We keep losing tenders from county councils and highway authorities because we have nothing for steep banks. They want a radio-controlled tracked flail mower with a 1 m head, so that nobody has to stand on the slope. Their cuttings are built at 1 in 2 (27 degrees), and it has to work up, down and across them, climbing at 2.5 km/h or better. It should leave 20 mm of stubble or less, ride over 60 mm humps without digging in, and lift to take standing brush about half a metre up. Crews work a whole shift far from any mains. A few minutes to top up is fine.

It must pass gates that allow 1,160 mm over everything, and fit a covered trailer with a bed 2.2 m long and 0.9 m of headroom. The trailer takes 400 kg. The operator may stand 100 m off. The tender is strict on stopping: if the radio link drops or someone hits stop, everything halts without relying on software, and the cutter stands still within 5 seconds. Worn blades get changed on the bank with hand tools, one at a time, and wearing parts should be orderable by standard number.

We'd build about 200 a year. This is a premium machine. Price is scored, but reliability and safety count for more. Remember who we are: a steel fabrication shop. These numbers won't pay for casting or moulding tools, and our lathe only takes short work.

---

**What a 1 in 2 bank asks**

I start with the climb. At an assumed 417 kg, 27 degrees takes 417 x 9.81 x sin 27 = 1.86 kN. Rolling resistance of 12% of the load on the ground adds 0.44 kN. Together that is 2.3 kN, or 2.1 kW at 0.9 m/s. Cutting is the larger load: for brush on a 1 m head I want about 17 kW.

That settles the energy source. An hour of 17 kW from sealed lead batteries, at 39 Wh/kg (240 Wh in 6.2 kg), weighs about 440 kg, more than the whole machine may. Lithium iron phosphate ones, at 89 Wh/kg (240 Wh in 2.7 kg), would still weigh about 190 kg for each hour of a shift without mains. So a petrol twin of 17 kW at 3,600 rpm turns the cutter.

For the tracks, a hydrostatic drive would work, but a burst hose puts oil on a roadside bank and a dead engine strands the machine there. I choose two electric gearmotors on a 48 V rail, fed by a 3 kW generator on the engine, with four 12 V, 20 Ah batteries as buffer. The rail is held to about 57 V, and the machine can drive off with the engine dead.

The gate sets the width: 1,000 between the head's plates, two 5 mm plates, 100 for a belt guard on the left and 50 for a bearing cap on the right make exactly 1,160. The tracks are 150 wide on 780 centres, so they run inside the mown strip. The trailer bed lets me put head, batteries and engine in line instead of stacking them. The tank lies along the right side, because on top of the engine it would raise the cage by about 100.

**Power to a head that tilts**

An engine on the head would tilt through 60 degrees with it, which its oil and carburettor won't take. A single belt from engine to rotor fails on length: the centres are 1,217 apart partway through the tilt and 1,150 with the head down, so the loop would change by about 135. I put a countershaft on the tilt axis instead. One ribbed belt runs from the crankshaft to it, a second from it to the rotor, and neither changes length. Each has a flat idler set by a jack screw. The belts are good for 22 and 28 kW, and their slip is the overload protection. The head pulleys' rims turn 4 behind their guard's lid. Behind round holes of 10 mm ISO 13857 asks 20, and behind 4 mm only 2. So the lid's vents are 4 mm, in groups of seven with at least the area of one of 10, and plugs close its 22 mm screw holes.

Free-swinging flails want at least 40 m/s. Pulleys of 112 and 132 give 3,600 x 112 / 132 = 3,055 rpm, and on a radius of 137 the tips run at 44 m/s. Full engine torque is 45 x 132 / 112 = 53 N m at the rotor. I size its shaft for 77.

The rotor is an 80 by 5 tube with 29 pairs of blades on lugs. A pair of 0.17 kg on a radius of 97 pulls 1.7 kN. Its M10 bolt carries that in double shear at 11 MPa. Every bolt can come out alone. The rotor is ground on its journals after welding, then balanced.

An 8 kN electric actuator tilts the head through levers of 135 radius. At both ends of the travel the effective arm is 135 x cos 31 = 116, so I have about 920 N m. The head needs roughly 350: 80 kg at 0.38 m, plus the belt drive. The actuator's pin lies in slots, so the ground can lift the head 20 degrees without loading the screw. If the head then drops, about 82 J arrive at once. The actuator's rear eye therefore hangs on a die spring of 215 N/mm, preloaded by 11 mm to 2.4 kN. Over 23 mm more it takes about 110 J and reaches 7.3 kN, still under the actuator's 8. But while the spring gives, the head turns 23 / 116 = 0.2 rad further, and its weight, 82 / 0.35 = 235 N m on average, adds 47 J. These 129 J would drive the spring onto its shoulder. It must become one of 300 N/mm, which takes 135 J and ends at 2.4 + 23 x 0.3 = 9.3 kN, with an actuator for 10 kN. Those 6 J in hand rest on an estimated weight, so rate and travel are to be recalculated once the head is weighed. The drop is to be tested, also with the lift down, where the head lands on its stop pins.

**Holding and driving on the slope**

Each sprocket has nine teeth at 60 pitch, an effective radius of 86. The climb asks 2.3 kN x 0.086 / 2 = 99 N m a side. A 1.5 kW motor gives 4.8 N m, and through a 30:1 worm at 77% that is 110 continuous. I allow 220 for a skid turn, against a peak of 270. The sprocket hub sits on two opposite 45 mm keys, and at 220 N m they press at 79 MPa. Spring-applied brakes hold the machine when power goes.

Downhill the motors return up to about 930 W, some 16 A at 57 V, while the batteries may take only 6. A chopper burns the rest in a 2.2 ohm resistor on the right wall.

To tip sideways at 27 degrees, the centre of mass would have to stand 465 / tan 27 = 910 above the ground. The cage's top is at 756.

The tank has a vent at each end, so one is always dry, and a weighted pick-up follows the fuel.

**Stopping without software**

The stop button and two force-guided relays in the radio receiver lie in series in the feed of contactor, brake relay, clutch and ignition relay. The transmitter's stop, or half a second without radio, opens them. The board's processor has no say. Downhill the power the motors return could keep the drivers running and the brakes open, so the brake coils are fed through the brake relay, which sits on the control board. The clutch then brakes its pulley with 12 N m, which is 14 at the rotor. With an estimated 0.13 kg m2 the rotor stops in 0.13 x 320 / 14 = 3 s. No cable goes to the head. The motors' leads run in clips, well inboard of the main belt.

**Two hundred a year from a fabrication shop**

Chassis, head and track beams are S235, mostly 3 to 8 thick, laser cut, bent and welded, then powder coated. Most covers are DC01 sheet of 1.2 to 2. Holes that must run true come after welding: both cheeks are bored in line, and the holes for reducer and track bearing are drilled from one jig. Wheel dishes and tank ends are spun. Only lugs, 11,600 a year, justify a blanking tool, and only once they suit catalogue flails. The countershaft is 356 long, too much for our lathe, so it is cut from bright bar, keyed on the mill and ground. Engine, clutch, gearmotors, actuator, tracks, belts, bearings and electrics are bought.

Assembly starts with the welded chassis, then wheels, gearmotors, lift buffer, generator, batteries and engine. The head arrives with its rotor, skids and flaps fitted. It is shimmed outside the cheeks and hung on two bolted trunnions, then countershaft and belts go in. Electrics, cover, tracks, cage and tank follow. For service the gearmotors drop out through the floor, the canopy lifts off on four wing screws, and a hinged lid opens over the batteries.

**Against the brief**

- 1 m head: met, 1,000 between the plates. The flails themselves sweep about 960.
- 1 in 2 slopes: torque and sideways balance met. Grip, engine lubrication and balance downhill with the head raised are to be tested. First the maker must allow the engine 27 degrees on every side, or another must replace it.
- 2.5 km/h uphill: met, 3.2 km/h. The motors put about 2.7 kW into the worms. With their own losses they need about all of the generator's 3 kW, which comes off the cutter's share: under 14 of the 17 kW I want for brush are left. If that proves too little uphill, the engine must be stronger.
- Stubble: met, about 14 mm on hard level ground. The skids have no height setting.
- Humps of 60: met, 78 at the skids' tails, where the rise is least. The lift's limit switch is set to stop it at the head's lower stop, 2.5 degrees past the skids touching the ground. With slots for 17 degrees, a lift stopped at once would leave 76, and each degree it runs on takes off about 5: 76 - 2.5 x 5 = 63. Worn treads would use up those 3, so the levers' slots are 3 degrees longer: 63 + 3 x 5 = 78.
- Standing brush: met, with the rotor's axis at 523.
- Width: 1,160 as drawn, with nothing to spare for welding tolerance, so not surely met. A bearing cap of 40 instead of 50 must bring it to 1,150; the shaft under it ends at 34.
- Trailer: met, 1.93 m at the longest point of the tilt, and 0.81 m high with the head up.
- 400 kg: missed. My estimate is 417, mostly plate and lead. The five batteries must become lithium iron phosphate ones of about 2.7 kg, able to give the 185 A that drives and lift may draw: that saves 5 x 3.5 = 17.5 and needs new charging controls. It leaves only 0.5 in hand on an estimate, so another 10 must come off the plate: 417 - 17.5 - 10 = 389.5. Whether so light a battery gives that current is to be checked, and the first machine weighed.
- Radio at 100 m: to be tested. The aerial stands outside the steel covers.
- Halting without software: met in our own circuit on the level and uphill. Downhill the brake relay drops the brakes in whatever the motors return; that stop, and its jolt on a slope, are to be tested. Loss of radio is detected inside the bought receiver, whose stop is rated PL d. Cutter within 5 s: 3 s by estimate, to be tested.
- Whole shift: open. The tank gives about 5 l, and at 0.3 kg/kWh full power burns nearly 7 l an hour, so it lasts about 43 minutes. If the buyer won't have refuelling that often, the tank must grow.
- Blade changes: met, one bolt frees each pair. But only the lift holds the raised head, so it needs a prop.
- Wearing parts by standard number: missed in part. Belts and bearings have one, but blades, skids, sprockets and pivot bushes are our own parts. Catalogue flails and bushes must replace ours, with lugs, pivot bosses and balance reworked and the flails' tips kept at a radius of 137; whether skids and sprockets may stay ours is a question to the buyer.
- 200 a year in our shop: met as to tooling, with no casting or moulding tools. Who grinds and balances the rotor, 1,116 long, is still to be settled.
- Price: not costed.

Two weak spots remain. The wheel dishes are 4 thick because the track's horns push them sideways across a slope. I estimate some 800 hours there, to be tested; if they fall short, they must be thicker. The main belt passes only 14 above the left reducer, and needs a guide there if it flaps that far.

**Open points**

The model below has none of these changes yet.
- Release waits for the lower weight, the stiffer lift spring with its 10 kN actuator, the shorter bearing cap, the prop, and catalogue flails and bushes. It also waits for an engine allowed 27 degrees on every side, and for someone to grind and balance the rotor.
- The questions on skids, sprockets and refuelling go to the buyer before that.

design.py (build123d, millimetres) builds the pieces and their assembly, and ends with product, the parts list, where each made piece names the folder of its shop programs. Its other words: bodies: what moves as one, the first standing still; joins: how the copies of a body hold; joints: a tree, each at 0 in the pose drawn; stops: copies that meet at the end of a range; loops: pins that close a linkage; couples: gears, screws, belts and cables; followers: pushed along until they touch; rolls: how it runs on the floor; springs: their two ends; cables: drawn only; order: each copy with the way it comes from, and how far; show: about six seconds of the product at work; along: threaded on before the wire is fixed; yearly: how many are made in a year; spec: the ratings, loads, sizes and flows of such a product; drives: what moves each axis; tools: tool points with their payload. Part 1 of 5:

FILE: design.py
"""X runs to the machine's left, y to the rear from the front road wheels, z up from the ground."""
from math import acos, atan2, cos, degrees, dist, hypot, radians, sin, tan

from build123d import *


def polar(r, angle, centre=(0, 0)):
    return (centre[0] + r * cos(radians(angle)), centre[1] + r * sin(radians(angle)))


def ring_of(count, circle, first=45, centre=(0, 0)):
    return [polar(circle / 2, first + 360 * k / count, centre) for k in range(count)]


SIDES = (1, -1)  # left, right
LEAD = 1  # lead-in chamfer of seats, spigots and shaft ends
SLIP, GROUND = 0.02, 0.04  # what a turned shaft (g6), and one ground from bar (f6), lies under a hub's bore
SEAT_PRESS, BUSH_PRESS = 0.02, 0.09  # interference of a wheel bearing's outer ring (N7), and of a bronze bush
NEST = 0.4  # play of a piece in the laser-cut hole that locates it
CLEAR = {4: 4.5, 5: 5.5, 6: 6.6, 8: 9, 10: 11, 12: 13}  # clearance holes, ISO 273
PITCH = {3: 0.5, 4: 0.7, 5: 0.8, 6: 1, 8: 1.25, 10: 1.5, 12: 1.75}
HEXAGON = {5: (8, 3.5), 6: (10, 4), 8: (13, 5.3), 10: (16, 6.4), 12: (18, 7.5)}  # across flats, head height
NUT = {5: (4.7, 6.2), 6: (5.2, 7), 8: (6.8, 9.2), 10: (8.4, 11.4), 12: (10.8, 14.4)}  # height, height with the nylon collar
WELD_NUT = {6: (11, 5), 8: (14, 6.5)}  # DIN 929: across flats, height
WASHER = (8.4, 16, 1.6)  # ISO 7089 M8
CLINCH_HOLE = 8.7  # for an M6 self-clinching nut
PLATE, SHEET, HEAVY = 4, 2, 6  # the frame's plate, the guards' sheet, brackets and lugs
BEND_R = 5  # inside radius in 3 and 4 mm plate
KEY_W, KEY_H, KEY_SEAT, PULLEY_KEY_L, DRIVE_KEY_L = 8, 7, 4, 28, 45  # parallel key DIN 6885 A
END_WASHER_D, END_WASHER_T, END_THREAD, END_THREAD_DEPTH, LOCK_WASHER = 40, 6, 10, 26, (10.7, 16.6, 2)
SHAFT_SHORT = 2  # a shaft ends so far inside its hub, so that the end washer clamps the hub

# Rubber track 150 x 60 x 35
TRACK_X, TRACK_W, TRACK_PITCH, LINKS = 390, 150, 60, 35
BAND, TREAD, HORN = 12, 16, 27
WINDOW_L, WINDOW_W = 32, 12  # for the sprocket's teeth

# Wheels
WHEEL_R, IDLER_R = 57, 67
WHEEL_Z, IDLER_Z = TREAD + BAND + WHEEL_R, TREAD + BAND + IDLER_R
WHEEL_YS, SPACER_YS, IDLER_Y = (0, 250, 500), (125, 375), 774
DISH_T, DISH_DEPTH, DISH_R, IDLER_T = PLATE, 13, BEND_R, 15
HUB_D, HUB_L, HUB_BORE = 55, 94, 40
WHEEL_BEARING = (20, 47, 14)  # 6204
AXLE_BORE, AXLE_COLLAR_D = 12.5, 28
AXLE_PLAY, WHEEL_FLOAT = 0.6, 0.15  # room between the beam's cheeks, which the axle bolt closes; end float at each bearing

# Track beam and tensioner
BEAM_W, BEAM_TOP, BEAM_BOTTOM = 120, 150, 66
BEAM_NOSE, BEAM_BROW, BEAM_TAIL, BEAM_END = -18, 22, 802, 826
BEAM_OPEN, BEAM_SLOT_W = 650, 76  # where idler and horns pass the beam's top
BEAM_INSIDE = BEAM_W - 2 * PLATE
BEAM_X = TRACK_X - BEAM_W / 2
BEAM_RIB_YS, BEAM_RIB_H = (74, 628), 42
SLACKEN, TAKE_UP = 30, 22  # the idler's way forward, which gives 59 of slack and lets the track over the sprocket's teeth, and to the rear
GUIDE, GUIDE_WALL, GUIDE_Y, GUIDE_L = 25, 2, 556, 94
TENSION_Z = BEAM_TOP + GUIDE / 2
BLOCK_Y, BLOCK_T, TENSION_BOLT_L, PUSH_ROD_D = 546, 20, 130, 20
PUSH_ROD_Y, FORK_Y, FORK_T, FORK_H, YOKE_T = BLOCK_Y + SLACKEN + 2, 696, 5, 40, 12
FORK_W, PUSH_ROD_L = BEAM_INSIDE - AXLE_PLAY, FORK_Y - YOKE_T - PUSH_ROD_Y
IDLER_WASHER_D = 46

# Sprocket and track drive
SPROCKET = (137, 254)
TEETH, SEAT_R, TIP_R, SPROCKET_T = 9, 80, 97, 10
TOOTH_ANGLE = 112  # the tooth in the middle of the track's wrap
SPROCKET_PCD, SPROCKET_BOLTS, SPIGOT_D = 80, 6, 45
SPROCKET_HUB_L, SPROCKET_FLANGE_D, SPROCKET_FLANGE_T, SPROCKET_BOSS_D = 50, 100, 12, 50
DRIVE_D, DRIVE_BEARING_BOLTS, DRIVE_BEARING_FOOT = 25, 76, 11  # SBLF205
DRIVE_BEARING_BACK, DRIVE_BEARING_L = 3.5, 30.5  # its inner ring's two ends, before the mounting face
REDUCER_W, REDUCER_R, REDUCER_PCD, WORM_DROP, WORM_RATIO = 112, 62, 95, 63, 30
REDUCER_NECK, MOTOR_FRAME, MOTOR_PCD, MOTOR_FLANGE, MOTOR_L = 95, 90, 104, 10, 245
MOTOR_TILT = 4  # lifts the motors clear of the belly plates

# Chassis
WALL_X = 286  # inside face
FLOOR_Z, FLOOR_END = 150, 660
MOTOR_BAY = (170, 516)  # the gearmotors come out downward through these openings in the floor
BELLY_T, BELLY_X, BELLY_YS, BELLY_SCREWS = 3, 152, (84, 540), ((161, 100), (161, 300), (161, 500), (260, 528))
FLOOR_TOP = FLOOR_Z + PLATE
FRONT_Y = 30  # back of the front plate
CROSS, CROSS_WALL, CROSS_YS = (60, 30), 3, (52, 630)
DECK_Z, DECK_T, WALL_END, DECK_END = 435, 5, 376, 481
WALL_KNEE, WALL_TAIL = (WALL_END, 267), (524, 178)
FRONT_HOLE_D, FRONT_PITCH, FRONT_ROW, FRONT_FIRST_Z, FRONT_LAP = 25, 55, 32, 177, 294
HATCH_W, HATCH_YS = 348, (52, 244)  # battery hatch
FRAME, FRAME_WALL, CAGE_X, FRAME_START = 30, 2, 155, 520
FRAME_Z, UPRIGHT_Y, KNEE_Z, SLANT = FLOOR_TOP + FRAME / 2, 1157, 345, 54
FRAME_END = UPRIGHT_Y - (KNEE_Z - FRAME_Z) / tan(radians(SLANT))
SLANT_L = (KNEE_Z - FRAME_Z) / sin(radians(SLANT))
REAR_T, REAR_TOP, REAR_GUSSET, REAR_HOLE_D, REAR_PITCH = 3, 456, 510, 38, 52
CARRIER_ZS, CARRIER_KINK = (335, 395), 960
OUTRIGGER_T, OUTRIGGER_Z = 5, 214
REDUCER_X = WALL_X - REDUCER_W / 2
DRIVE_SHAFT_X = WALL_X - REDUCER_W
SPROCKET_HUB_X = BEAM_X + DRIVE_BEARING_L
SPROCKET_FACE = TRACK_X - SPROCKET_T / 2 - SPROCKET_HUB_X
DRIVE_SHAFT_L = SPROCKET_HUB_X + SPROCKET_HUB_L - DRIVE_SHAFT_X - SHAFT_SHORT
DRIVE_KEYS = [*[(REDUCER_W / 2 + s * 26, 1) for s in SIDES], *[(DRIVE_SHAFT_L - 24, side) for side in SIDES]]  # two in line in the reducer, two opposite in the hub

# Head. Its pieces are drawn level, as at work, about the rotor's axis.
PIVOT = (-100, 399)
ARM_L, ARM_ANGLE, RAISED = 380, 41, 60
GROUNDED, LOWERING, FLUNG = 59.5, 62, -3  # tilt with the skids on level ground, on the lower stop (15 down in a dip, the rear flaps still clear of the tracks), and on the upper stop
HEAD_PIVOT = polar(ARM_L, ARM_ANGLE)
ROTOR = polar(-ARM_L, ARM_ANGLE - RAISED, PIVOT)
HEAD_W, SIDE_T = 1000, 5
SIDE_X = HEAD_W / 2 + SIDE_T  # outside face
HOOD_R, HOOD_NOSE, HOOD_FACET, HOOD_HEEL, HOOD_LIP, LIP_ANGLE = 169, -218, 30, 132, 46, -20
LIP_HOLE_XS = (300, 478)
SIDE_TOP, SLOT_W, ARM_HALF = 188, 38, 88
EYE_AT, EYE_D = (14, 190), 24
BAR_HOLE, BAR_PITCH, BAR_HOLE_D = (-156, -53), 20, 9  # for the optional push bar
SKID_CENTRE, SKID_R, SKID_FROM, SKID_TO, SKID_TAIL, SKID_W = (-66, 20), 172, 206, 274, 183, 40  # the sole stands 3 or more proud of the side plate
SKID_BOLTS = ((-190, -58), (-33, -100), (33, -100), (122, -110))
TONGUE_W, TONGUE_NOTCH = 50, 38  # the skid web's tongue; the angle of its notch in the belt guard
ARM_X, ARM_T, ARM_END_R = 312, 8, 52
TORQUE_TUBE_D, TORQUE_TUBE_WALL, TORQUE_TUBE_AT = 50, 3, polar(222, ARM_ANGLE)
LEVER_L, LEVER_GAP, PIN_D, PIN_HOLE_D, EAR_R = 135, 32, 16, 16.2, 22  # the actuator's rod passes between the levers as the head floats
FLOAT, FLOAT_SLOT_W = 20, 16.3  # the levers' slots let the ground lift the head so many degrees, 130 at the skids
STOP_PIN_D, STOP_PIN_R, STOP_EAR_R = 25, 78, 92
LEVER_TIP = polar(LEVER_L, 90 - LOWERING / 2, PIVOT)
FLOAT_SLOT = [polar(LEVER_L, 90 - LOWERING / 2 + RAISED + lift, HEAD_PIVOT) for lift in (0, FLOAT)]
ANCHOR = (296, LEVER_TIP[1])
MAST_W, MAST_TOP = 80, ANCHOR[1] - EAR_R - 0.5
# The actuator's rear eye hangs on a die spring, 215 N/mm, set to 2.4 kN, which is more than the head's weight asks. A fall through the whole float brings 82 J, and the head's weight 47 more while the spring gives: it takes only 110, so a stiffer one and a 10 kN actuator must follow
BUFFER, BUFFER_FITTED, BUFFER_TRAVEL = (50, 25, 115), 104, 23  # ISO 10243: hole, rod, free length
SPRING_SEAT_W, SPRING_SEAT_T, BUFFER_SLEEVE_D, CLEVIS_BLOCK_L, BUFFER_BOLT_L = 56, 15, 20, 20, 140
CHEEK_R, RING_D, RING_T, NOSE_T = 96, 116, 10, 3
BELT_WINDOW, BELT_WINDOW_AT, NOSE_SCREW_ZS = (76, 174), (238, 397), (345, 453)
TRUNNION_D, TRUNNION_PCD, TRUNNION_FLANGE, TRUNNION_BOSS, TRUNNION_L = 50, 90, (110, 10), (72, 15), 48
BUSH_D, BUSH_FLANGE, BOSS_D, BOSS_L = 58, (70, 3), 75, 28
PIVOT_PLAY, NIPPLE_AT = 0.25, 21
SHIM, END_PLAY = (TRUNNION_D, 62, 2.5), 0.5  # the head goes on with 3 to spare at each cheek, and shims fill what the welding leaves of it
RING_X = WALL_X + PLATE
BOSS_X = RING_X + RING_T + SHIM[2] + END_PLAY + BUSH_FLANGE[1]
SHAFT_D, SHAFT_BEARING, SHAFT_FLOAT = 30, (30, 62, 16), 1.5  # 6206
FLANGE_D, FLANGE_T, FLANGE_PCD, FLANGE_HOLE, FLANGE_PILOT, PILOT_L, FLANGE_BOSS_L = 125, 9.5, 100, 12, 80, 8, 23  # UCFC206
FLANGE_BACK, FLANGE_L = 5.9, 32.2  # its inner ring, behind and before the mounting face
CAP_L = 50

# Rotor, flails and flaps
TUBE_D, TUBE_WALL, TUBE_L = 80, 5, 950
PLUG_L, PLUG_COLLAR, CENTRE_HOLE, RELIEF_D, RELIEF_W = 25, 8, 5, 29.5, 2
SHOULDER_X, SHOULDER_GAP = SIDE_X - FLANGE_BACK, 2  # only the drive end's shoulder meets its bearing
FLAIL_R, FLAIL_PITCH, FLAILS, ROWS = 68, 32.5, 29, (30, -90, 150)
STATIONS = [(k * FLAIL_PITCH, ROWS[abs(k) % 3]) for k in range(-(FLAILS // 2), FLAILS // 2 + 1)]
LUG_R, LUG_FOOT, LUG_GAP = 22, 33, 9
WEIGHT_R, WEIGHT_SPAN, WEIGHT_T = 57, 67, 15
WEIGHT_XS = [s * k * 3 * FLAIL_PITCH for s in SIDES for k in (2.5, 3.5, 4.5)]
BLADE_T, BLADE_W, BLADE_SHANK, BLADE_LEG, BLADE_ANGLE, BLADE_BEND_R = 4, 35, 36, 40, 36, 10
BLADE_BEVEL, BLADE_LAND, BLADE_HOLE = 25, 1, 16.5
FLAIL_BUSH_D, FLAIL_BUSH_BORE, FLAIL_BUSH_L = 16, 10.2, LUG_GAP - NEST  # the bolt draws the lugs onto it
ROD_D, ROD_L, ROD_THREAD = 12, 1042, 22
FRONT_ROD, REAR_ROD = (-216, 141), (219, -37)
FLAP_EYE_D, FLAP_EYE_WALL, FLAP_GAP = 20, 3.5, 3
FLAP_WASHER = (13, 24, 2.5)  # ISO 7089 M12
FRONT_FLAPS, FRONT_FLAP_PITCH, FRONT_FLAP_L = 10, 96.5, 109
REAR_FLAPS, REAR_FLAP_PITCH, REAR_FLAP_L = 11, 90.5, 72
FRONT_FLAP_X = HEAD_W / 2 - FLAP_GAP / 2 - FRONT_FLAPS * FRONT_FLAP_PITCH
REAR_FLAP_X = -REAR_FLAPS * REAR_FLAP_PITCH / 2

# Head belt guard
GUARD_R, GUARD_DEPTH, GUARD_ACCESS_D = 82, 99, 22  # the plugs in its lid stand 1 proud
GUARD_SCREWS = [(s, n) for s in (45, ARM_L - 45) for n in (68, -68)]
VENT_GROUP = 12  # each vent is a hole with six more on this circle, too small for a fingertip
VENT_D, VENT_PITCH, VENT_ROW, VENT_ROWS = 4, 43, 20.5, ((2, 32, 1), (1, 17, 2), (0, 2, 3), (-1, 29, 3), (-2, 56, 3))

# Belt drives: ribbed belts PK (ISO 9982) to the rotor, which may be bent backwards round 80, and a V-belt XPA to the generator
RIB_PITCH, RIB_GROOVE_W, RIB_ANGLE, RIB_H, RIB_GROOVE_DEPTH, BELT_BACK = 3.56, 3, 20, 2.4, 3.4, 2.2
VEE_W, VEE_H, VEE_ANGLE, RIM, GROOVE_DEPTH = 12.7, 10, 18, 2.75, 14
MAIN_RIBS, HEAD_RIBS, MAIN_RIM_W, HEAD_RIM_W = 12, 16, 50, 65  # good for 22 and 28 kW
PULLEY_HUB_L, PULLEY_NOSE, HEAD_OVERHANG = 42, 3, 4
CLUTCH_PULLEY, COUNTER_PULLEY, HEAD_PULLEY, CHARGE_PULLEY, GENERATOR_PULLEY = 112, 132, 112, 100, 71  # the main belt runs 14 over the reducer, and goes on inside the nose guard
MAIN_BELT_X = WALL_X - TRUNNION_FLANGE[1] - TRUNNION_BOSS[1] - PULLEY_NOSE - MAIN_RIM_W / 2
HEAD_BELT_X = SIDE_X + FLANGE_L - HEAD_OVERHANG + HEAD_RIM_W / 2
CHARGE_BELT_X = 157
# With its idler out the main belt has 17 of slack and the head's 43; the idlers take up 21 and 14 more, and leave 19 and 13 between the runs
MAIN_IDLER, MAIN_JOCKEY, MAIN_SLOT = (100, 48, 49), (85, 444), (408, 460)  # diameter, width, length of the sleeve; its place; its slot's ends
HEAD_IDLER, HEAD_JOCKEY, HEAD_SLOT = (90, 64, 40), (260, 22), (9, 31)
JOCKEY_SPACER_D, JOCKEY_BLOCK, JACK_AT, JACK_DROP, JACK_LUG_T, JACK_L = 40, (25, 34), 26, 55, 10, 100
COUNTER_X = MAIN_BELT_X + MAIN_RIM_W / 2 + PULLEY_NOSE - PULLEY_HUB_L + SHAFT_SHORT
SHAFT_END_X = SIDE_X + FLANGE_L + PULLEY_HUB_L - SHAFT_SHORT
KEY_FROM_END = 20

# Engine, 764 cc V-twin, and what it drives
CRANK, CRANK_HEIGHT, PTO_X, CRANK_D, CRANK_END_X, CRANK_KEY = (737, 385), 133, 140, 25.4, 247, 6.35
ENGINE_FEET = [(x, y) for x in (-50, 100) for y in (-62, 62)]
BED_T, BED_L, BED_Z = 5, 280, CRANK[1] - CRANK_HEIGHT
CLUTCH_D, CLUTCH_X, CLUTCH_STAY, CLUTCH_TAB_T = 140, 168, 88, 4
CLUTCH_POST, CLUTCH_BUSH_D = (16, 3.5, 40), 22
CLUTCH_SOCKET = (92, 245)  # radius and angle of the coil's socket
GENERATOR, GENERATOR_X, GENERATOR_TRAVEL = (410, 330), 136, 16  # each way: 32 of slack, and as much take-up
GENERATOR_BOLTS = [(sy * 21, sz * 52) for sy in SIDES for sz in SIDES]
SILENCER_X, SILENCER_Z, SHIELD_Y, SHIELD_L, SHIELD_R, SHIELD_T = 235, 610, 565, 465, 76, 1
SHIELD_ARC, SHIELD_ROWS, SHIELD_SLOT, SHIELD_SLOT_YS = (-110, 170), range(-90, 136, 25), (34, 9, 2), range(45, 406, 72)
SHIELD_SCREW_ANGLE, SHIELD_SCREW_YS, SHIELD_CAP_SCREW = 60, (16, 81, 369, 449), polar(50, 250)
FACE_BOLT_ZS, EXHAUST_PORT, HEADER_BOLTS = (80, 108), 164, 58
SILENCER_BOLTS = [(y, z) for y in (22, 76) for z in FACE_BOLT_ZS]
BAFFLE_X, CASE_LUG = 120, (-124, 90)
CASE_BOLTS = [*[(PTO_X, -49, z) for z in FACE_BOLT_ZS], (PTO_X, *CASE_LUG), (BAFFLE_X, 180, 92)]
CLEANER_X, CLEANER_Y, CLEANER_CLIP = (-137, 87), (-77, 248), (-72, -81, 288)  # its lid lifts out between the hoops
FILTER_AT, FILTER_ANGLE, FILTER_L = (-74, -122, 258), 135, 54
PORT_BOLTS = [(s * EXHAUST_PORT + k * HEADER_BOLTS / 2, EXHAUST_PORT) for s in SIDES for k in SIDES]
DIPSTICK = (108, 36, 270)
SERVO_AT, SERVO_HOLES, SERVO_SHAFT, HORN_L = (-26, -102, 206), 56, (10, 0, 30), 20

# Covers
COVER_X, COVER_T, COVER_BEND_R = 198, 1.2, 2  # inside face of the side panels
COVER_TOP, COVER_CROWN, COVER_SHOULDER, COVER_SKIRT = 666, 146, 628, 606
COVER_BROW, COVER_NOSE, COVER_SLOPE, COVER_BOTTOM = 235, 22, 24, DECK_Z + 2
COVER_SCREWS = {1: ((180, 470), (462, 470)), -1: ((100, 455), (466, 455))}
SERVICE_W, SERVICE_NOSE, SERVICE_LAP, SERVICE_SCREWS = 270, 222, 12, ((100, -209), (-100, -209))
HINGE_X, HINGE_W, HINGE_LEAF, HINGE_T, HINGE_HOLES = 105, 50, 34, 2, (24, 24)
STOP_AT, METER_AT, ISOLATOR_AT, BUTTONS_AT, SOCKET_AT = (412, 500), (305, 500), (190, 510), ((388, 560), (305, 560)), (443, 567)
SWITCH_HOLE, METER_HOLE, ISOLATOR_HOLE, SOCKET_HOLE = 22.3, 52.3, 30.3, 24.3
ISOLATOR_PLATE = (ISOLATOR_HOLE, 72, 1)
BELT_COVER_EDGE = ((FRONT_Y, 533), (194, 533), (437, 479), (821, 479), (821, 239))
BAND_KNEE, BAND_X, PAN_T, PAN_Z, PAN_YS = (509, 463), 150, 3, 238, (490, 690, 817)
BELT_COVER_SCREWS, STAY_AT = ((58, 352), (58, 396), (346, 374)), (718, 254)  # in the right wall the first three hold the brake resistor
COVER_VENT, COVER_VENT_D, COVER_VENT_PITCH, COVER_VENT_ROW = (607, 390), 9, 24.5, 12

# Cage
CAGE_D, CAGE_WALL, CAGE_BEND_R, CAGE_Z = 32, 2, 80, 740
LEG_Y, LEG_KNEE_Z, CAGE_BROW_Y, RUNG_YS = -9, 594, 375, (430, 1040)
RAIL_X, RAIL_Z, RAIL_END = 335, 552, 1220
CANOPY_GAP, CANOPY_LIP, CANOPY_SCREW_X = 2, 14, 100
SHELF_Z, FOOT_X, FOOT_W, FOOT_BOLTS = 486, 177, 66, ((112, -18), (112, 18))
REAR_FOOT_Z = RAIL_Z - CAGE_D / 2
REAR_FOOT_BOLTS = (-36, 32)
UPRIGHT_L, COPE_D = REAR_FOOT_Z - 2 * HEAVY - KNEE_Z, CAGE_D + 0.2

# Fuel tank
TANK_X, TANK_Z, TANK_Y, TANK_L, TANK_D, TANK_WALL = -350, 442, 388, 600, 110, 2
TANK_END_DEPTH, TANK_END_R = 20, 15
FILLER_ALONG, FILLER_ANGLE, FILLER_D, FILLER_BORE, FILLER_SPIGOT, FILLER_L = 564, 35, 42, 32, 38, 34  # its lower lip leaves a twelfth of the tank to air
FILLER_HOLE = FILLER_SPIGOT + 0.2
OUTLET_ALONG, OUTLET_D, OUTLET_L = 274, 18, 12
VENTS_ALONG, VENT_ELBOW = (25, TANK_L - 25), (6, 18)  # on any slope one end's vent is dry; height and reach of the elbow's barb
SEPARATOR_AT, SEPARATOR, SEPARATOR_HOLES, SEPARATOR_INLET = (-160, 8, 260), (36, 36, 60), 50, (9, 44, 14)  # on the engine; its barbs' offset, height and length
PICK_UP_D, PICK_UP_L = 20, 22  # on its soft hose it slides to whichever end the fuel runs to
SADDLE_YS, SADDLE_BOLTS = (690, 860), ((24, 350), (24, 374))

# Batteries and electrics
BATTERY = (77, 181, 167)  # 12 V 20 Ah
TRAY_T, TRAY_LIP, BATTERY_Y, STARTER_Y, STRAP_Y = 3, 26, 150, 965, 180
STRAP, STRAP_WALL, STRAP_END, TIE_ROD_L = (20, 30), 2, 10, 240
STRAP_PAD, PAD_SQUEEZE = (70, 20, 10), 1.5  # each battery has its own pad, which takes up 1 of its height either way
LINER_T, ROD_SLEEVE, ROD_SLEEVE_L = 3, (6.5, 16), 178  # cellular rubber in the trays and on the tie rods gives way to cases that are 1 oversize
STRAP_BOLT_X, STARTER_BOLT_X = [half + ROD_SLEEVE[1] / 2 for half in (2 * BATTERY[0], BATTERY[1] / 2)]
DRIVERS_AT, DRIVER, DRIVER_HOLES = ((66, 385), (124, 385)), (48, 150, 90), 166
CHOPPER_AT, CHOPPER, CHOPPER_HOLES = (170, 400), (36, 110, 50), 124
RESISTOR_AT, RESISTOR, RESISTOR_FOOT = (202, 374), (255, 90, 45), 3  # inside the right wall, which cools it
RECEIVER, RECEIVER_Y = (56, 76, 18), 8
GLAND_HOLE = 16.3
BOX_AT, BOX, BOX_WALL, BOX_HOLES, LID_H = (-85, 404), (104, 124, 46), 3, 138, 14
BOARD, BOARD_HOLES, BOARD_CORNER, BOARD_Z = (86, 100, 1.6), (76, 90), 3, 9
BRAKE_RELAY = (13, 29, 25)  # on the board, under the receiver
GLAND_PITCH, GLAND_Z, TERMINAL_X = 28, 32, 28
CONTACTOR_AT, CONTACTOR_HOLES, FUSE_AT, FUSE_HOLES, FUSE_WAYS = (-54, 290), 68, (-114, 290), 60, (-16, 0, 16)
GROMMETS_AT, GROMMET_HOLE = ((160, 275), (-160, 275), (16, 432)), 32
LOOM_CLAMP, LOOM_CLAMP_Z, LOOM_STAY_W = (17, 22), 305, 20  # bore and reach of the clip that holds a motor's two leads
AERIAL_AT, AERIAL_HOLE, AERIAL_STEM = (-245, 55), 12.3, 11
CLAMP_BORE, CLAMP_REACH, CLAMP_T = 9, 14, 3
HOSE_CLAMP, BED_CLAMPS, BED_CLAMP_Z = (565, 348), ((-1, 640), (-1, 840), (1, 625)), 213


# ---------------------------------------------------------------- sketch helpers

def contour(*corners):
    """A polygon; a third number rounds that corner."""
    with BuildSketch() as sketch:
        Polygon(*[c[:2] for c in corners], align=None)
        for c in corners:
            if len(c) > 2 and c[2]:
                fillet(sketch.vertices().sort_by_distance((c[0], c[1], 0))[0], c[2])
    return sketch.sketch


def mirrored(*half):
    """The corners of an outline that is symmetric about its second axis."""
    return [*half, *[(-c[0], *c[1:]) for c in reversed(half)]]


def bent(line, t, r):
    """The section of a sheet of thickness t whose left face runs along line, bent to the inside radius r."""
    heads = [atan2(b[1] - a[1], b[0] - a[0]) for a, b in zip(line, line[1:])]
    left, right = [], []
    for point, come, go in zip(line, [heads[0], *heads], [*heads, heads[-1]]):
        turn = atan2(sin(go - come), cos(go - come))
        radii = (0, 0) if abs(turn) < 1e-6 else (r, r + t) if turn > 0 else (r + t, r)
        left.append((*point, radii[0]))
        right.append((*polar(t / cos(turn / 2), degrees(come + turn / 2) - 90, point), radii[1]))
    return contour(*left, *reversed(right))


def wrap(*wheels):
    """The closed line that runs anticlockwise round wheels (centre, radius): a radius of 0 is a corner, a negative one presses from outside."""
    normals = [degrees(atan2(b[1] - a[1], b[0] - a[0]) - acos((ra - rb) / dist(a, b))) for (a, ra), (b, rb) in zip(wheels, wheels[1:] + wheels[:1])]
    with BuildLine() as line:
        for k, (centre, r) in enumerate(wheels):
            come, go = normals[k - 1], normals[k]
            sweep_angle = (go - come) % 360 if r > 0 else -((come - go) % 360)
            if r:
                ThreePointArc(polar(r, come, centre), polar(r, come + sweep_angle / 2, centre), polar(r, go, centre))
            following, next_r = wheels[(k + 1) % len(wheels)]
            Line(polar(r, go, centre), polar(next_r, go, following))
    return line.wire()


def holes(d, *places):
    """Round holes in the open sketch."""
    with Locations(*places):
        Circle(d / 2, mode=Mode.SUBTRACT)


def slot(d, a, b):
    """A slot between two centres in the open sketch."""
    SlotCenterPoint(((a[0] + b[0]) / 2, (a[1] + b[1]) / 2), a, d, mode=Mode.SUBTRACT)


def block(x, y, z, mode=Mode.ADD):
    """A box between limits, in the open part."""
    with Locations((x[0], y[0], z[0])):
        return Box(x[1] - x[0], y[1] - y[0], z[1] - z[0], align=Align.MIN, mode=mode)


def at(x, y, z, way=(0, 0, 1)):
    """A place whose own z points along way; across the machine its own x points to the rear."""
    return Plane((x, y, z), x_dir=(0, 1, 0) if way[0] else (1, 0, 0), z_dir=way).location


def barrel(d, start, way, length, mode=Mode.ADD):
    """A cylinder from start along way, in the open part."""
    with Locations(at(*start, way)):
        return Cylinder(d / 2, length, align=ON_END, mode=mode)


def along_arm(s, n):
    """The head's point s from the rotor toward the pivot, and n above that line."""
    return polar(n, ARM_ANGLE + 90, polar(s, ARM_ANGLE))


def on_head(u, v):
    """Where the head's point (u, v) lies in the machine."""
    return polar(hypot(u, v), degrees(atan2(v, u)) - RAISED, ROTOR)


ON_END = (Align.CENTER, Align.CENTER, Align.MIN)
LEFT, RIGHT, REAR, FRONT, UP, DOWN = (1, 0, 0), (-1, 0, 0), (0, 1, 0), (0, -1, 0), (0, 0, 1), (0, 0, -1)
OUT = {1: LEFT, -1: RIGHT}
CUT = Mode.SUBTRACT
HEAD = Pos(0, *ROTOR) * Rot(-RAISED, 0, 0)
GUARD = HEAD * Rot(ARM_ANGLE, 0, 0)


# ---------------------------------------------------------------- stock sections and plain rings

def round_tube(d, wall, length):
    with BuildPart() as part:
        with BuildSketch():
            Circle(d / 2)
            Circle(d / 2 - wall, mode=CUT)
        extrude(amount=length)
    return part.part


def box_tube(w, h, wall, length, start_mitre=0, end_mitre=0):
    """Rectangular tube along z; a mitre lengthens its +x side at the far end, and shortens it at the near end."""
    with BuildPart() as part:
        with BuildSketch(Plane.XY.offset(-w)):
            RectangleRounded(w, h, 1.5 * wall)
            RectangleRounded(w - 2 * wall, h - 2 * wall, 0.5 * wall, mode=CUT)
        extrude(amount=length + 2 * w)
        split(bisect_by=Plane((0, 0, 0), z_dir=(-tan(radians(start_mitre)), 0, 1)), keep=Keep.TOP)
        split(bisect_by=Plane((0, 0, length), z_dir=(-tan(radians(end_mitre)), 0, 1)), keep=Keep.BOTTOM)
    return part.part


def washer(bore, d, t):
    return round_tube(d, (d - bore) / 2, t)


def turned(*profile):
    """A piece turned about z from its corners (diameter, z)."""
    with BuildPart() as part:
        with BuildSketch(Plane.XZ):
            add(contour(*[(c[0] / 2, *c[1:]) for c in profile]))
        revolve(axis=Axis.Z)
    return part.part


def key_seat(shaft_d, z, length, side=1):
    """Mills the seat of a parallel key into the +x or -x side of the open shaft."""
    with BuildSketch(Plane.YZ.offset(side * (shaft_d / 2 - KEY_SEAT))) as seat:
        with Locations((0, z)):
            SlotOverall(length, KEY_W, rotation=90)
    extrude(seat.sketch, amount=side * KEY_H, mode=CUT)


def keyway_top(bore):
    return bore / 2 + KEY_H - KEY_SEAT + 0.3


def keyway(bore, z0, z1, twin=False):
    """Broaches a keyway into the +x side of the open hub, and its twin opposite."""
    block((-keyway_top(bore) * twin, keyway_top(bore)), (-KEY_W / 2, KEY_W / 2), (z0, z1), CUT)


def end_thread(z, way):
    """The tapped hole for a shaft's end screw, with the tap drill's run-out."""
    core = END_THREAD - PITCH[END_THREAD]
    floor = END_THREAD_DEPTH + 5
    with BuildSketch(Plane.XZ) as section:
        add(contour(*[(r, z + way * depth) for r, depth in ((0, 0), (END_THREAD / 2, 0), (END_THREAD / 2, END_THREAD_DEPTH), (core / 2, END_THREAD_DEPTH), (core / 2, floor), (0, floor + core / 2 * tan(radians(20))))]))
    revolve(section.sketch, axis=Axis.Z, mode=CUT)


# ---------------------------------------------------------------- chassis

def make_floor():
    with BuildPart() as part:
        with BuildSketch():
            add(contour(*mirrored((WALL_X, FRONT_Y), (WALL_X, CROSS_YS[0]), (MOTOR_BAY[0], CROSS_YS[0], 6), (*MOTOR_BAY, 6), (WALL_X, MOTOR_BAY[1]), (WALL_X, FLOOR_END))))
            holes(CLEAR[6], *[(s * x, y) for s in SIDES for x, y in ((STRAP_BOLT_X, STRAP_Y), *BELLY_SCREWS)])
            holes(20, *[(s * 100, y) for s in SIDES for y in (290, 560)])  # drains
        extrude(amount=PLATE)
    return part.part


def make_belly_plate():
    """Closes the opening under a gearmotor; its outer edge lies under the wall."""
    with BuildPart() as part:
        with BuildSketch():
            add(contour((BELLY_X, BELLY_YS[0], 5), (RING_X, BELLY_YS[0], 5), (RING_X, BELLY_YS[1], 5), (BELLY_X, BELLY_YS[1], 5)))
            holes(CLEAR[6], *BELLY_SCREWS)
            slot(20, (BELLY_X, STRAP_Y), (STRAP_BOLT_X, STRAP_Y))
        extrude(amount=BELLY_T / 2, both=True)
    return part.part


def make_cross_tube():
    return box_tube(*CROSS, CROSS_WALL, 2 * BEAM_X)


def make_wall():
    """Side wall with the cheek that carries the head."""
    y, z = PIVOT
    with BuildPart() as part:
        with BuildSketch(Plane.YZ):
            add(contour((FRONT_Y, FLOOR_Z), (FLOOR_END, FLOOR_Z), (FLOOR_END, WALL_TAIL[1], 8), (*WALL_TAIL, 20), (*WALL_KNEE, 20), (WALL_END, DECK_Z, 4),
                        (2 * FRONT_Y, DECK_Z, 10), (FRONT_Y, z + CHEEK_R, 4), (y, z + CHEEK_R), (y, z - CHEEK_R), (FRONT_Y, z - CHEEK_R)))
            with Locations(PIVOT):
                Circle(CHEEK_R)
            holes(TRUNNION_D + 1, PIVOT)
            holes(CLEAR[8], *ring_of(4, TRUNNION_PCD, centre=PIVOT), *ring_of(4, REDUCER_PCD, 45 + MOTOR_TILT, SPROCKET))
            holes(42, SPROCKET)
            holes(CLEAR[6], *BELT_COVER_SCREWS)
        extrude(amount=PLATE)
    return part.part


def make_cheek_ring(bore=TRUNNION_D):
    """Its two ears stop the head's pin before the actuator reaches either end."""
    edge = STOP_PIN_D / 2
    with BuildPart() as part:
        with BuildSketch(Plane.YZ):
            Circle(RING_D / 2)
            for tilt, way in ((LOWERING, 1), (FLUNG, -1)):
                angle = 180 + ARM_ANGLE - RAISED + tilt
                corners = ((40, edge, 0), (STOP_EAR_R, edge, 2), (STOP_EAR_R - 4, 30, 6), (20, 50, 0))[::way]
                add(contour(*[(*polar(way * aside, angle + 90, polar(r, angle)), corner) for r, aside, corner in corners]))
            holes(bore, (0, 0))
            holes(8, *ring_of(4, TRUNNION_PCD))
        extrude(amount=RING_T)
    return part.part


def make_nose_guard():
    """Boxes a cheek to the front plate against side knocks; the left one also houses the countershaft's pulley."""
    tail = FRONT_Y - PLATE - PIVOT[0]
    with BuildPart() as part:
        with BuildSketch(Plane.YZ):
            SlotCenterPoint((tail, 0), (0, 0), 2 * CHEEK_R)
            SlotCenterPoint((tail, 0), (0, 0), 2 * (CHEEK_R - NOSE_T), mode=CUT)
            with Locations((tail, 0)):
                Rectangle(ARM_L, ARM_L, align=(Align.MIN, Align.CENTER), mode=CUT)
        extrude(amount=WALL_X - COVER_X)
    return part.part


LUG_HEIGHT = COVER_SCREWS[-1][0][1] - DECK_Z
NOSE_SCREWS = [(FRONT_Y - PLATE - LUG_HEIGHT, z) for z in NOSE_SCREW_ZS]


def make_nose_lid():
    """Keeps fingers and brush off the countershaft's pulley."""
    tail = FRONT_Y - PLATE - 1
    with BuildPart() as part:
        with BuildSketch(Plane.YZ):
            make_face(wrap(((tail, PIVOT[1] - CHEEK_R), 0), ((tail, PIVOT[1] + CHEEK_R), 0), (PIVOT, CHEEK_R)))
            holes(CLEAR[6], *NOSE_SCREWS)
        extrude(amount=NOSE_T)
    return part.part


def slope_z(y, below=0):
    """The height at y of the cover's sloping front, or of the line on it that lies so far below the crown."""
    return COVER_TOP - (COVER_BROW - y) * tan(radians(COVER_SLOPE)) - below / cos(radians(COVER_SLOPE))


def make_front_plate():
    """Perforated below, where it lets air to the motors; above it closes the orange cover."""
    cheek, top = PIVOT[1] - CHEEK_R, PIVOT[1] + CHEEK_R + 10
    crown, shoulder = slope_z(FRONT_Y - PLATE, 4), slope_z(FRONT_Y - PLATE, COVER_TOP - COVER_SHOULDER + 4)
    notch = 30
    with BuildPart() as part:
        with BuildSketch(Plane.XZ):
            add(contour(*mirrored((FRONT_LAP, FLOOR_Z), (FRONT_LAP, cheek), (WALL_X, cheek), (WALL_X, top, 6), (COVER_X, top), (COVER_X, shoulder), (COVER_CROWN, crown),
                                  (notch, crown, 4), (notch, ANCHOR[1] - notch, 20))))
            add(contour((COVER_X, cheek), (WALL_X, cheek), (WALL_X, shoulder, 6), (COVER_X, shoulder)))  # closes the belt cover's front
            with Locations(BELT_WINDOW_AT):
                RectangleRounded(*BELT_WINDOW, 6, mode=CUT)
            holes(FRONT_HOLE_D, *[((k - 5 + row % 2 / 2) * FRONT_PITCH, FRONT_FIRST_Z + row * FRONT_ROW) for row in range(4) for k in range(11 - row % 2)])
        extrude(amount=PLATE)
    return part.part


def pair(centre, span):
    """Two fixing holes, one behind the other."""
    return [(centre[0], centre[1] + s * span / 2) for s in SIDES]


DECK_SCREWS = [*[p for c in DRIVERS_AT for p in pair(c, DRIVER_HOLES)], *pair(BOX_AT, BOX_HOLES), *pair(CONTACTOR_AT, CONTACTOR_HOLES), *pair(FUSE_AT, FUSE_HOLES), *pair(CHOPPER_AT, CHOPPER_HOLES)]


def make_deck():
    with BuildPart() as part:
        with BuildSketch():
            add(contour((-WALL_X, FRONT_Y), (COVER_X - HEAVY, FRONT_Y), (COVER_X - HEAVY, DECK_END), (-COVER_X - 4, DECK_END, 4), (-COVER_X - 4, WALL_END, 10), (-WALL_X, WALL_END)))
            with Locations((0, sum(HATCH_YS) / 2)):
                RectangleRounded(HATCH_W, HATCH_YS[1] - HATCH_YS[0], 5, mode=CUT)
            with Locations((COVER_X - HEAVY, MAIN_JOCKEY[0])):  # clears the idler's block
                RectangleRounded(60, 44, 5, mode=CUT)
            with Locations((0, ANCHOR[0])):
                Rectangle(LEVER_GAP + 2 * HEAVY + 0.1, MAST_W + NEST, mode=CUT)
            holes(GROMMET_HOLE, *GROMMETS_AT)
            holes(5, *DECK_SCREWS)
            holes(AERIAL_HOLE, AERIAL_AT)
        extrude(amount=DECK_T)
    return part.part


def make_inner_wall():
    """Carries the deck's left edge, the cover and the main belt's idler."""
    with BuildPart() as part:
        with BuildSketch(Plane.YZ):
            add(contour((FRONT_Y, 345), (DECK_END, 345, 30), (DECK_END, 485, 5), (FRONT_Y, 485)))
            slot(CLEAR[12], *[(MAIN_JOCKEY[0], z) for z in MAIN_SLOT])
            holes(6, *COVER_SCREWS[1])
        extrude(amount=HEAVY)
    return part.part


def make_cover_lug():
    with BuildPart() as part:
        with BuildSketch(Plane.YZ):
            add(contour(*mirrored((11, 0), (11, LUG_HEIGHT + 11, 5))))
            holes(6, (0, LUG_HEIGHT))
        extrude(amount=HEAVY)
    return part.part


def make_loom_stay():
    """Stands on the floor's edge and holds a motor's leads well inboard of the main belt."""
    with BuildPart() as part:
        with BuildSketch(Plane.YZ):
            add(contour(*mirrored((LOOM_STAY_W / 2, FLOOR_TOP), (LOOM_STAY_W / 2, LOOM_CLAMP_Z + LOOM_STAY_W / 2, 5))))
            holes(6, (0, LOOM_CLAMP_Z))
        extrude(amount=HEAVY / 2, both=True)
    return part.part


def make_mast():
    """Anchors the spring seat to floor and deck; the actuator's clevis slides on its top."""
    with BuildPart() as part:
        with BuildSketch(Plane.YZ):
            add(contour((-MAST_W / 2, FLOOR_TOP), (MAST_W / 2, FLOOR_TOP), (MAST_W / 2, MAST_TOP), (-EAR_R, MAST_TOP, 5), (-MAST_W / 2, DECK_Z + 10)))
        extrude(amount=HEAVY)
    return part.part


def make_spring_seat():
    half = SPRING_SEAT_W / 2
    with BuildPart() as part:
        with BuildSketch(Plane.XZ):
            add(contour(*mirrored((half, DECK_Z - ANCHOR[1]), (half, half, 20))))
            holes(BUFFER_SLEEVE_D + 1, (0, 0))
        extrude(amount=-SPRING_SEAT_T)
    return part.part


def make_clevis_cheek():
    with BuildPart() as part:
        with BuildSketch(Plane.YZ):
            make_face(wrap(((0, 0), EAR_R), ((MAST_W / 2, -EAR_R), 0), ((MAST_W / 2, EAR_R), 0)))
            holes(PIN_HOLE_D, (0, 0))
        extrude(amount=HEAVY)
    return part.part


def make_clevis_block():
    with BuildPart() as part:
        with BuildSketch():
            Rectangle(LEVER_GAP, LEVER_GAP)
            holes(12, (0, 0))
        extrude(amount=CLEVIS_BLOCK_L)
    return part.part


BUFFER_NECK, BUFFER_SLEEVE_L = SPRING_SEAT_T + BUFFER_TRAVEL, SPRING_SEAT_T + BUFFER_FITTED


def make_buffer_sleeve():
    """Clamped between clevis and washer, it sets the spring's length and guides it; its shoulder ends the travel."""
    d, guide = BUFFER_SLEEVE_D, BUFFER[1] - 0.5
    return turned((CLEAR[12], 0), (d - LEAD, 0), (d, LEAD / 2), (d, BUFFER_NECK), (guide - LEAD, BUFFER_NECK), (guide, BUFFER_NECK + LEAD / 2), (guide, BUFFER_SLEEVE_L), (CLEAR[12], BUFFER_SLEEVE_L))


def make_buffer_washer():
    return washer(CLEAR[12], BUFFER[0] + 2, HEAVY)


def make_generator_bracket():
    """Runs on to the crankcase as the belts' inner guard."""
    y, z = GENERATOR
    front, leg, rear, deck, top = y - 70, y + 66, CRANK[0] - 122, DECK_Z - DECK_T, BAND_KNEE[1] - SHEET
    reach = GENERATOR_BOLTS[0][0] + GENERATOR_TRAVEL
    with BuildPart() as part:
        with BuildSketch(Plane.YZ):
            add(contour((front, FLOOR_TOP), (leg, FLOOR_TOP), (leg, BED_Z, 20), (rear, BED_Z), (rear, top, 5), (DECK_END + 4, top, 5), (DECK_END + 4, deck, 3), (front, deck)))
            slot(79, (y - GENERATOR_TRAVEL, z), (y + GENERATOR_TRAVEL, z))
            for _, height in GENERATOR_BOLTS[:2]:
                slot(CLEAR[8], (y - reach, z + height), (y + reach, z + height))
        extrude(amount=HEAVY)
    return part.part

def make_cage_shelf():
    reach = FRONT_Y - PLATE - LEG_Y
    with BuildPart() as part:
        with BuildSketch():
            add(contour((95, -FOOT_W / 2, 8), (FOOT_X + PLATE, -FOOT_W / 2, 8), (FOOT_X + PLATE, reach), (95, reach)))
            holes(CLEAR[8], *FOOT_BOLTS)
        extrude(amount=HEAVY / 2, both=True)
    return part.part


def make_frame_tube():
    return box_tube(FRAME, FRAME, FRAME_WALL, FRAME_END - FRAME_START, 0, -SLANT / 2)


def make_slant_tube():
    return box_tube(FRAME, FRAME, FRAME_WALL, SLANT_L, SLANT / 2, -(90 - SLANT) / 2)


def make_upright():
    return box_tube(FRAME, FRAME, FRAME_WALL, UPRIGHT_L, (90 - SLANT) / 2)


def make_upright_cap():
    with BuildPart() as part:
        with BuildSketch():
            add(contour(*mirrored((18, REAR_FOOT_BOLTS[0] - 14, 6), (18, REAR_FOOT_BOLTS[1] + 14, 6))))
            holes(CLEAR[8], *[(0, y) for y in REAR_FOOT_BOLTS])
        extrude(amount=HEAVY)
    return part.part


def make_rear_plate():
    """Closes the frame behind the engine; its perforated lower half slopes forward."""
    half, knee = CAGE_X - FRAME / 2, (UPRIGHT_Y + 11, KNEE_Z - 4)
    toe = polar(-(SLANT_L - 14), SLANT, knee)
    slope = Plane((0, *knee), x_dir=(1, 0, 0), z_dir=(0, sin(radians(SLANT)), -cos(radians(SLANT))))
    with BuildPart() as part:
        with BuildSketch(Plane.YZ):
            add(bent([(knee[0], REAR_GUSSET), knee, toe], REAR_T, BEND_R))
        extrude(amount=half, both=True)
        with BuildSketch(Plane.XZ.offset(-knee[0])):
            add(contour(*mirrored((half - 34, REAR_TOP, 10), (half - 6, REAR_GUSSET))))
        extrude(amount=REAR_T, mode=CUT)
        with BuildSketch(slope):
            with Locations(*[(x, 34 + row * (REAR_PITCH - 6)) for row in range(4) for x in range(-2 * REAR_PITCH, 2 * REAR_PITCH + 1, REAR_PITCH)]):
                Circle(REAR_HOLE_D / 2)
        extrude(amount=-REAR_T, mode=CUT)
    return part.part


STAY_BOLTS = [(y, BED_Z - 46) for y in (PAN_YS[1] + 18, PAN_YS[2] - 18)]


def make_engine_bed():
    half, foot = CAGE_X + BED_T / 2, FRAME_Z + FRAME / 2
    with BuildPart() as part:
        with BuildSketch(Plane.XZ):
            add(bent([(-half, foot), (-half, BED_Z), (half, BED_Z), (half, foot)], BED_T, 6))
        extrude(amount=BED_L / 2, both=True)
        for x, y in ENGINE_FEET:
            barrel(CLEAR[10], (x, y, BED_Z), DOWN, BED_T, CUT)
        for y, z in STAY_BOLTS:
            barrel(CLEAR[6], (half, y - CRANK[0], z), RIGHT, BED_T, CUT)
        for s, y in BED_CLAMPS:
            barrel(CLEAR[6], (s * half, y - CRANK[0], BED_CLAMP_Z), OUT[-s], BED_T, CUT)
    return part.part


def make_cover_stay():
    """A pan that holds the belt cover's rear end and closes it from below; the clutch's lead rises through the notch."""
    inner, (front, notch, rear) = CAGE_X + BED_T / 2, PAN_YS
    with BuildPart() as part:
        with BuildSketch(Plane.XZ.offset(-front)):
            add(bent([(RING_X, STAY_AT[1] + 12), (RING_X, PAN_Z), (inner + PAN_T, PAN_Z), (inner + PAN_T, STAY_BOLTS[0][1] - 12)], PAN_T, BEND_R))
        extrude(amount=front - rear)
        block((inner, inner + 16), (front, notch), (FLOOR_Z, BED_Z), CUT)
        for y, z in STAY_BOLTS:
            barrel(CLEAR[6], (inner, y, z), LEFT, PAN_T, CUT)
        barrel(CLEAR[6], (RING_X, *STAY_AT), RIGHT, PAN_T, CUT)
    return part.part


CARRIER_BOLTS = [(y + offset, z) for y in SADDLE_YS for offset, z in SADDLE_BOLTS]


def make_tank_carrier():
    outer, inner = -WALL_X - PLATE, -CAGE_X - FRAME / 2 - PLATE
    with BuildPart() as part:
        with BuildSketch(Plane.XY.offset(CARRIER_ZS[0])):
            add(bent([(outer, WALL_END), (outer, CARRIER_KINK), (inner, CARRIER_KINK + inner - outer), (inner, UPRIGHT_Y + 8)], PLATE, BEND_R))
        extrude(amount=CARRIER_ZS[1] - CARRIER_ZS[0])
        for y, z in (*CARRIER_BOLTS, HOSE_CLAMP):
            barrel(CLEAR[6], (outer, y, z), LEFT, PLATE, CUT)
    return part.part


def make_outrigger():
    """Braces the tank's carrier at a saddle, from frame tube and engine bed."""
    tube, bed, foot = -CAGE_X - FRAME / 2, -CAGE_X - BED_T / 2, FRAME_Z + FRAME / 2
    with BuildPart() as part:
        with BuildSketch(Plane.XZ):
            add(contour((-WALL_X, CARRIER_ZS[0]), (tube, FLOOR_TOP), (tube, foot), (bed, foot), (bed, OUTRIGGER_Z), (tube - 2, OUTRIGGER_Z, 5), (-WALL_X, CARRIER_ZS[1])))
        extrude(amount=OUTRIGGER_T)
    return part.part


def tray(width, length, t, r=BEND_R, lip=TRAY_LIP):
    """A channel whose lips keep a battery from sliding fore and aft."""
    half = width / 2
    with BuildPart() as part:
        with BuildSketch(Plane.YZ):
            add(bent([(-half, lip + t), (-half, t), (half, t), (half, lip + t)], t, r))
        extrude(amount=length / 2, both=True)
    return part.part


def make_battery_tray():
    return tray(BATTERY[1] + 2 * LINER_T, 4 * BATTERY[0], TRAY_T)


def make_starter_tray():
    with BuildPart() as part:
        add(tray(BATTERY[0] + 2 * LINER_T, 2 * CAGE_X + FRAME, PLATE))
        for s in SIDES:
            barrel(CLEAR[6], (s * STARTER_BOLT_X, 0, 0), UP, PLATE, CUT)
    return part.part


def strap(bolt_x):
    """A box tube on edge; 1 kN on each rod bows the longer one 0.2."""
    length = 2 * (bolt_x + STRAP_END)
    with BuildPart() as part:
        add(box_tube(*STRAP, STRAP_WALL, length))
        for s in SIDES:
            barrel(CLEAR[6], (0, -STRAP[1] / 2, length / 2 + s * bolt_x), REAR, STRAP[1], CUT)
    return part.part


def make_battery_strap():
    return strap(STRAP_BOLT_X)


def make_starter_strap():
    return strap(STARTER_BOLT_X)


# ---------------------------------------------------------------- running gear

def make_track_beam():
    half, tail_top = BEAM_W / 2, BEAM_TOP - 10
    with BuildPart() as part:
        with BuildSketch(Plane.XZ):
            add(bent([(-half, BEAM_BOTTOM), (-half, BEAM_TOP), (half, BEAM_TOP), (half, BEAM_BOTTOM)], PLATE, BEND_R))
        extrude(amount=BEAM_END, both=True)
        with BuildSketch(Plane.YZ):
            add(contour((BEAM_NOSE - 6, BEAM_BOTTOM, 14), (BEAM_END, BEAM_BOTTOM, 36), (BEAM_END, tail_top, 22), (BEAM_TAIL, tail_top),
                        (BEAM_TAIL, BEAM_TOP), (BEAM_BROW, BEAM_TOP), (BEAM_BROW, tail_top)))
            holes(CLEAR[12], *[(y, WHEEL_Z) for y in WHEEL_YS + SPACER_YS])
            slot(CLEAR[12], (IDLER_Y - SLACKEN, IDLER_Z), (IDLER_Y + TAKE_UP, IDLER_Z))
        extrude(amount=half, both=True, mode=Mode.INTERSECT)
        with BuildSketch(Plane.XY.offset(BEAM_TOP)):
            add(contour(*mirrored((BEAM_SLOT_W / 2, BEAM_OPEN, 10), (BEAM_SLOT_W / 2, BEAM_END))))
        extrude(amount=-PLATE, mode=CUT)
    return part.part


def make_beam_rib():
    """Backs the beam's cheek where a cross tube is welded on."""
    half, relief = BEAM_INSIDE / 2, BEND_R + 2
    with BuildPart() as part:
        with BuildSketch(Plane.XZ):
            add(contour(*mirrored((half, -BEAM_RIB_H), (half, -relief), (half - relief, 0))))
        extrude(amount=-PLATE)
    return part.part


def make_sprocket_bracket():
    y, foot = SPROCKET[0], BEAM_TOP - 45
    with BuildPart() as part:
        with BuildSketch(Plane.YZ):
            make_face(wrap(((y - 50, foot), 0), ((y + 100, foot), 0), (SPROCKET, 66)))
            holes(36, SPROCKET)
            holes(CLEAR[8], *ring_of(2, DRIVE_BEARING_BOLTS, 0, SPROCKET))
            holes(20, *ring_of(4, REDUCER_PCD, 45 + MOTOR_TILT, SPROCKET))  # lets a driver through to the reducer's screws
        extrude(amount=HEAVY / 2, both=True)
    return part.part


def make_tension_guide():
    return box_tube(GUIDE, GUIDE, GUIDE_WALL, GUIDE_L)


def make_tension_block():
    with BuildPart() as part:
        with BuildSketch():
            Rectangle(GUIDE, GUIDE)
            holes(12, (0, 0))
        extrude(amount=BLOCK_T)
    return part.part


def make_push_rod():
    with BuildPart() as part:
        Cylinder(PUSH_ROD_D / 2, PUSH_ROD_L, align=ON_END)
    return part.part


def make_fork():
    """Carries the idler."""
    half, reach = FORK_W / 2, IDLER_Y - FORK_Y
    with BuildPart() as part:
        with BuildSketch():
            add(bent([(half, FORK_H / 2), (half, -reach), (-half, -reach), (-half, FORK_H / 2)], FORK_T, 6))
        extrude(amount=FORK_H / 2, both=True)
        barrel(CLEAR[12], (-half, 0, 0), LEFT, FORK_W, CUT)
    return part.part


def make_yoke():
    """Brings the push rod's thrust down to the fork."""
    rise = TENSION_Z - IDLER_Z
    with BuildPart() as part:
        with BuildSketch(Plane.XZ):
            add(contour(*mirrored((40, -FORK_H / 2, 3), (40, FORK_H / 2, 10), (12, rise - 10, 10), (12, rise + 12, 10))))
        extrude(amount=YOKE_T)
    return part.part


def make_beam_spacer():
    return round_tube(20, 3.5, BEAM_INSIDE)


def make_idler_washer():
    return washer(CLEAR[12], IDLER_WASHER_D, PLATE)


def make_wheel_dish():
    """One of a road wheel's two treads, which run outside the track's horns."""
    with BuildPart() as part:
        with BuildSketch(Plane.XZ):
            add(bent([(WHEEL_R, DISH_DEPTH), (WHEEL_R, 0), ((HUB_D + NEST) / 2, 0)], DISH_T, DISH_R))
        revolve(axis=Axis.Z)
    return part.part


def make_idler_disc():
    """Runs between the horns, on the track's steel cores."""
    return washer(HUB_D + NEST, 2 * IDLER_R, IDLER_T)


def make_wheel_hub():
    seat, depth = WHEEL_BEARING[1] - SEAT_PRESS, WHEEL_BEARING[2]
    half = [(HUB_D, LEAD / 2), (HUB_D - LEAD, 0), (seat + LEAD, 0), (seat, LEAD / 2), (seat, depth), (HUB_BORE, depth)]
    return turned(*half, *[(d, HUB_L - z) for d, z in reversed(half)])


def axle_bush(width):
    """Two of these carry a wheel's bearings and are clamped end to end, to that width."""
    d, shoulder, end = WHEEL_BEARING[0] - SLIP, HUB_L / 2 + WHEEL_FLOAT, width / 2
    return turned((AXLE_BORE, 0), (d - 2 * LEAD, 0), (d, LEAD), (d, shoulder), (AXLE_COLLAR_D, shoulder), (AXLE_COLLAR_D, end), (AXLE_BORE, end))


def make_wheel_bush():
    return axle_bush(BEAM_INSIDE - AXLE_PLAY)


def make_idler_bush():
    return axle_bush(FORK_W - 2 * FORK_T)


def make_sprocket():
    step, flank, land = 360 / TEETH, 9, 3
    with BuildPart() as part:
        with BuildSketch():
            add(contour(*[c for k in range(TEETH) for c in ((*polar(SEAT_R - 1, k * step - flank), 8), (*polar(TIP_R, k * step - land), 3), (*polar(TIP_R, k * step + land), 3), (*polar(SEAT_R - 1, k * step + flank), 8))]))
            Circle(SEAT_R)
            holes(SPIGOT_D + NEST, (0, 0))
            holes(CLEAR[8], *ring_of(SPROCKET_BOLTS, SPROCKET_PCD, 0))
        extrude(amount=SPROCKET_T)
    return part.part


def make_sprocket_hub():
    face, back = SPROCKET_FACE, SPROCKET_FACE - SPROCKET_FLANGE_T
    with BuildPart() as part:
        add(turned((DRIVE_D, LEAD), (DRIVE_D + 2 * LEAD, 0), (SPROCKET_BOSS_D, 0), (SPROCKET_BOSS_D, back), (SPROCKET_FLANGE_D, back), (SPROCKET_FLANGE_D, face),
                   (SPIGOT_D, face), (SPIGOT_D, SPROCKET_HUB_L - LEAD), (SPIGOT_D - 2 * LEAD, SPROCKET_HUB_L), (DRIVE_D, SPROCKET_HUB_L)))
        keyway(DRIVE_D, 0, SPROCKET_HUB_L, twin=True)
        for x, y in ring_of(SPROCKET_BOLTS, SPROCKET_PCD, 0):
            barrel(8, (x, y, back), UP, SPROCKET_FLANGE_T, CUT)
    return part.part


def keyed_shaft(d, length, keys, key_length):
    """Chamfered and tapped at both ends."""
    with BuildPart() as part:
        Cylinder((d - GROUND) / 2, length, align=ON_END)
        chamfer(part.edges().filter_by(GeomType.CIRCLE), LEAD / 2)
        end_thread(0, 1)
        end_thread(length, -1)
        for z, side in keys:
            key_seat(d, z, key_length, side)
    return part.part


def make_drive_shaft():
    return keyed_shaft(DRIVE_D, DRIVE_SHAFT_L, DRIVE_KEYS, DRIVE_KEY_L)


def make_drive_spacer():
    return round_tube(32, 3, BEAM_X + DRIVE_BEARING_BACK - WALL_X)


def make_end_washer():
    return washer(CLEAR[END_THREAD], END_WASHER_D, END_WASHER_T)


# ---------------------------------------------------------------- head

def hood_line(r):
    """The corners of the hood's face that lies r from the rotor's axis, from the nose back to the heel."""
    corner = r / cos(radians(HOOD_FACET / 2))
    crest = polar(corner, 90 - 1.5 * HOOD_FACET)
    return [(HOOD_NOSE, r), polar(corner, 90 - HOOD_FACET / 2), crest, polar(HOOD_HEEL, -2 * HOOD_FACET, crest)]


def make_hood():
    line = hood_line(HOOD_R)
    with BuildPart() as part:
        with BuildSketch(Plane.YZ):
            add(bent([*line, polar(HOOD_LIP, LIP_ANGLE, line[-1])][::-1], PLATE, BEND_R))
        extrude(amount=HEAD_W / 2, both=True)
        for x in [s * x for s in SIDES for x in LIP_HOLE_XS]:
            barrel(CLEAR[8], (x, *polar(HOOD_LIP / 2, LIP_ANGLE, line[-1])), (0, *polar(1, LIP_ANGLE + 90)), PLATE, CUT)
    return part.part
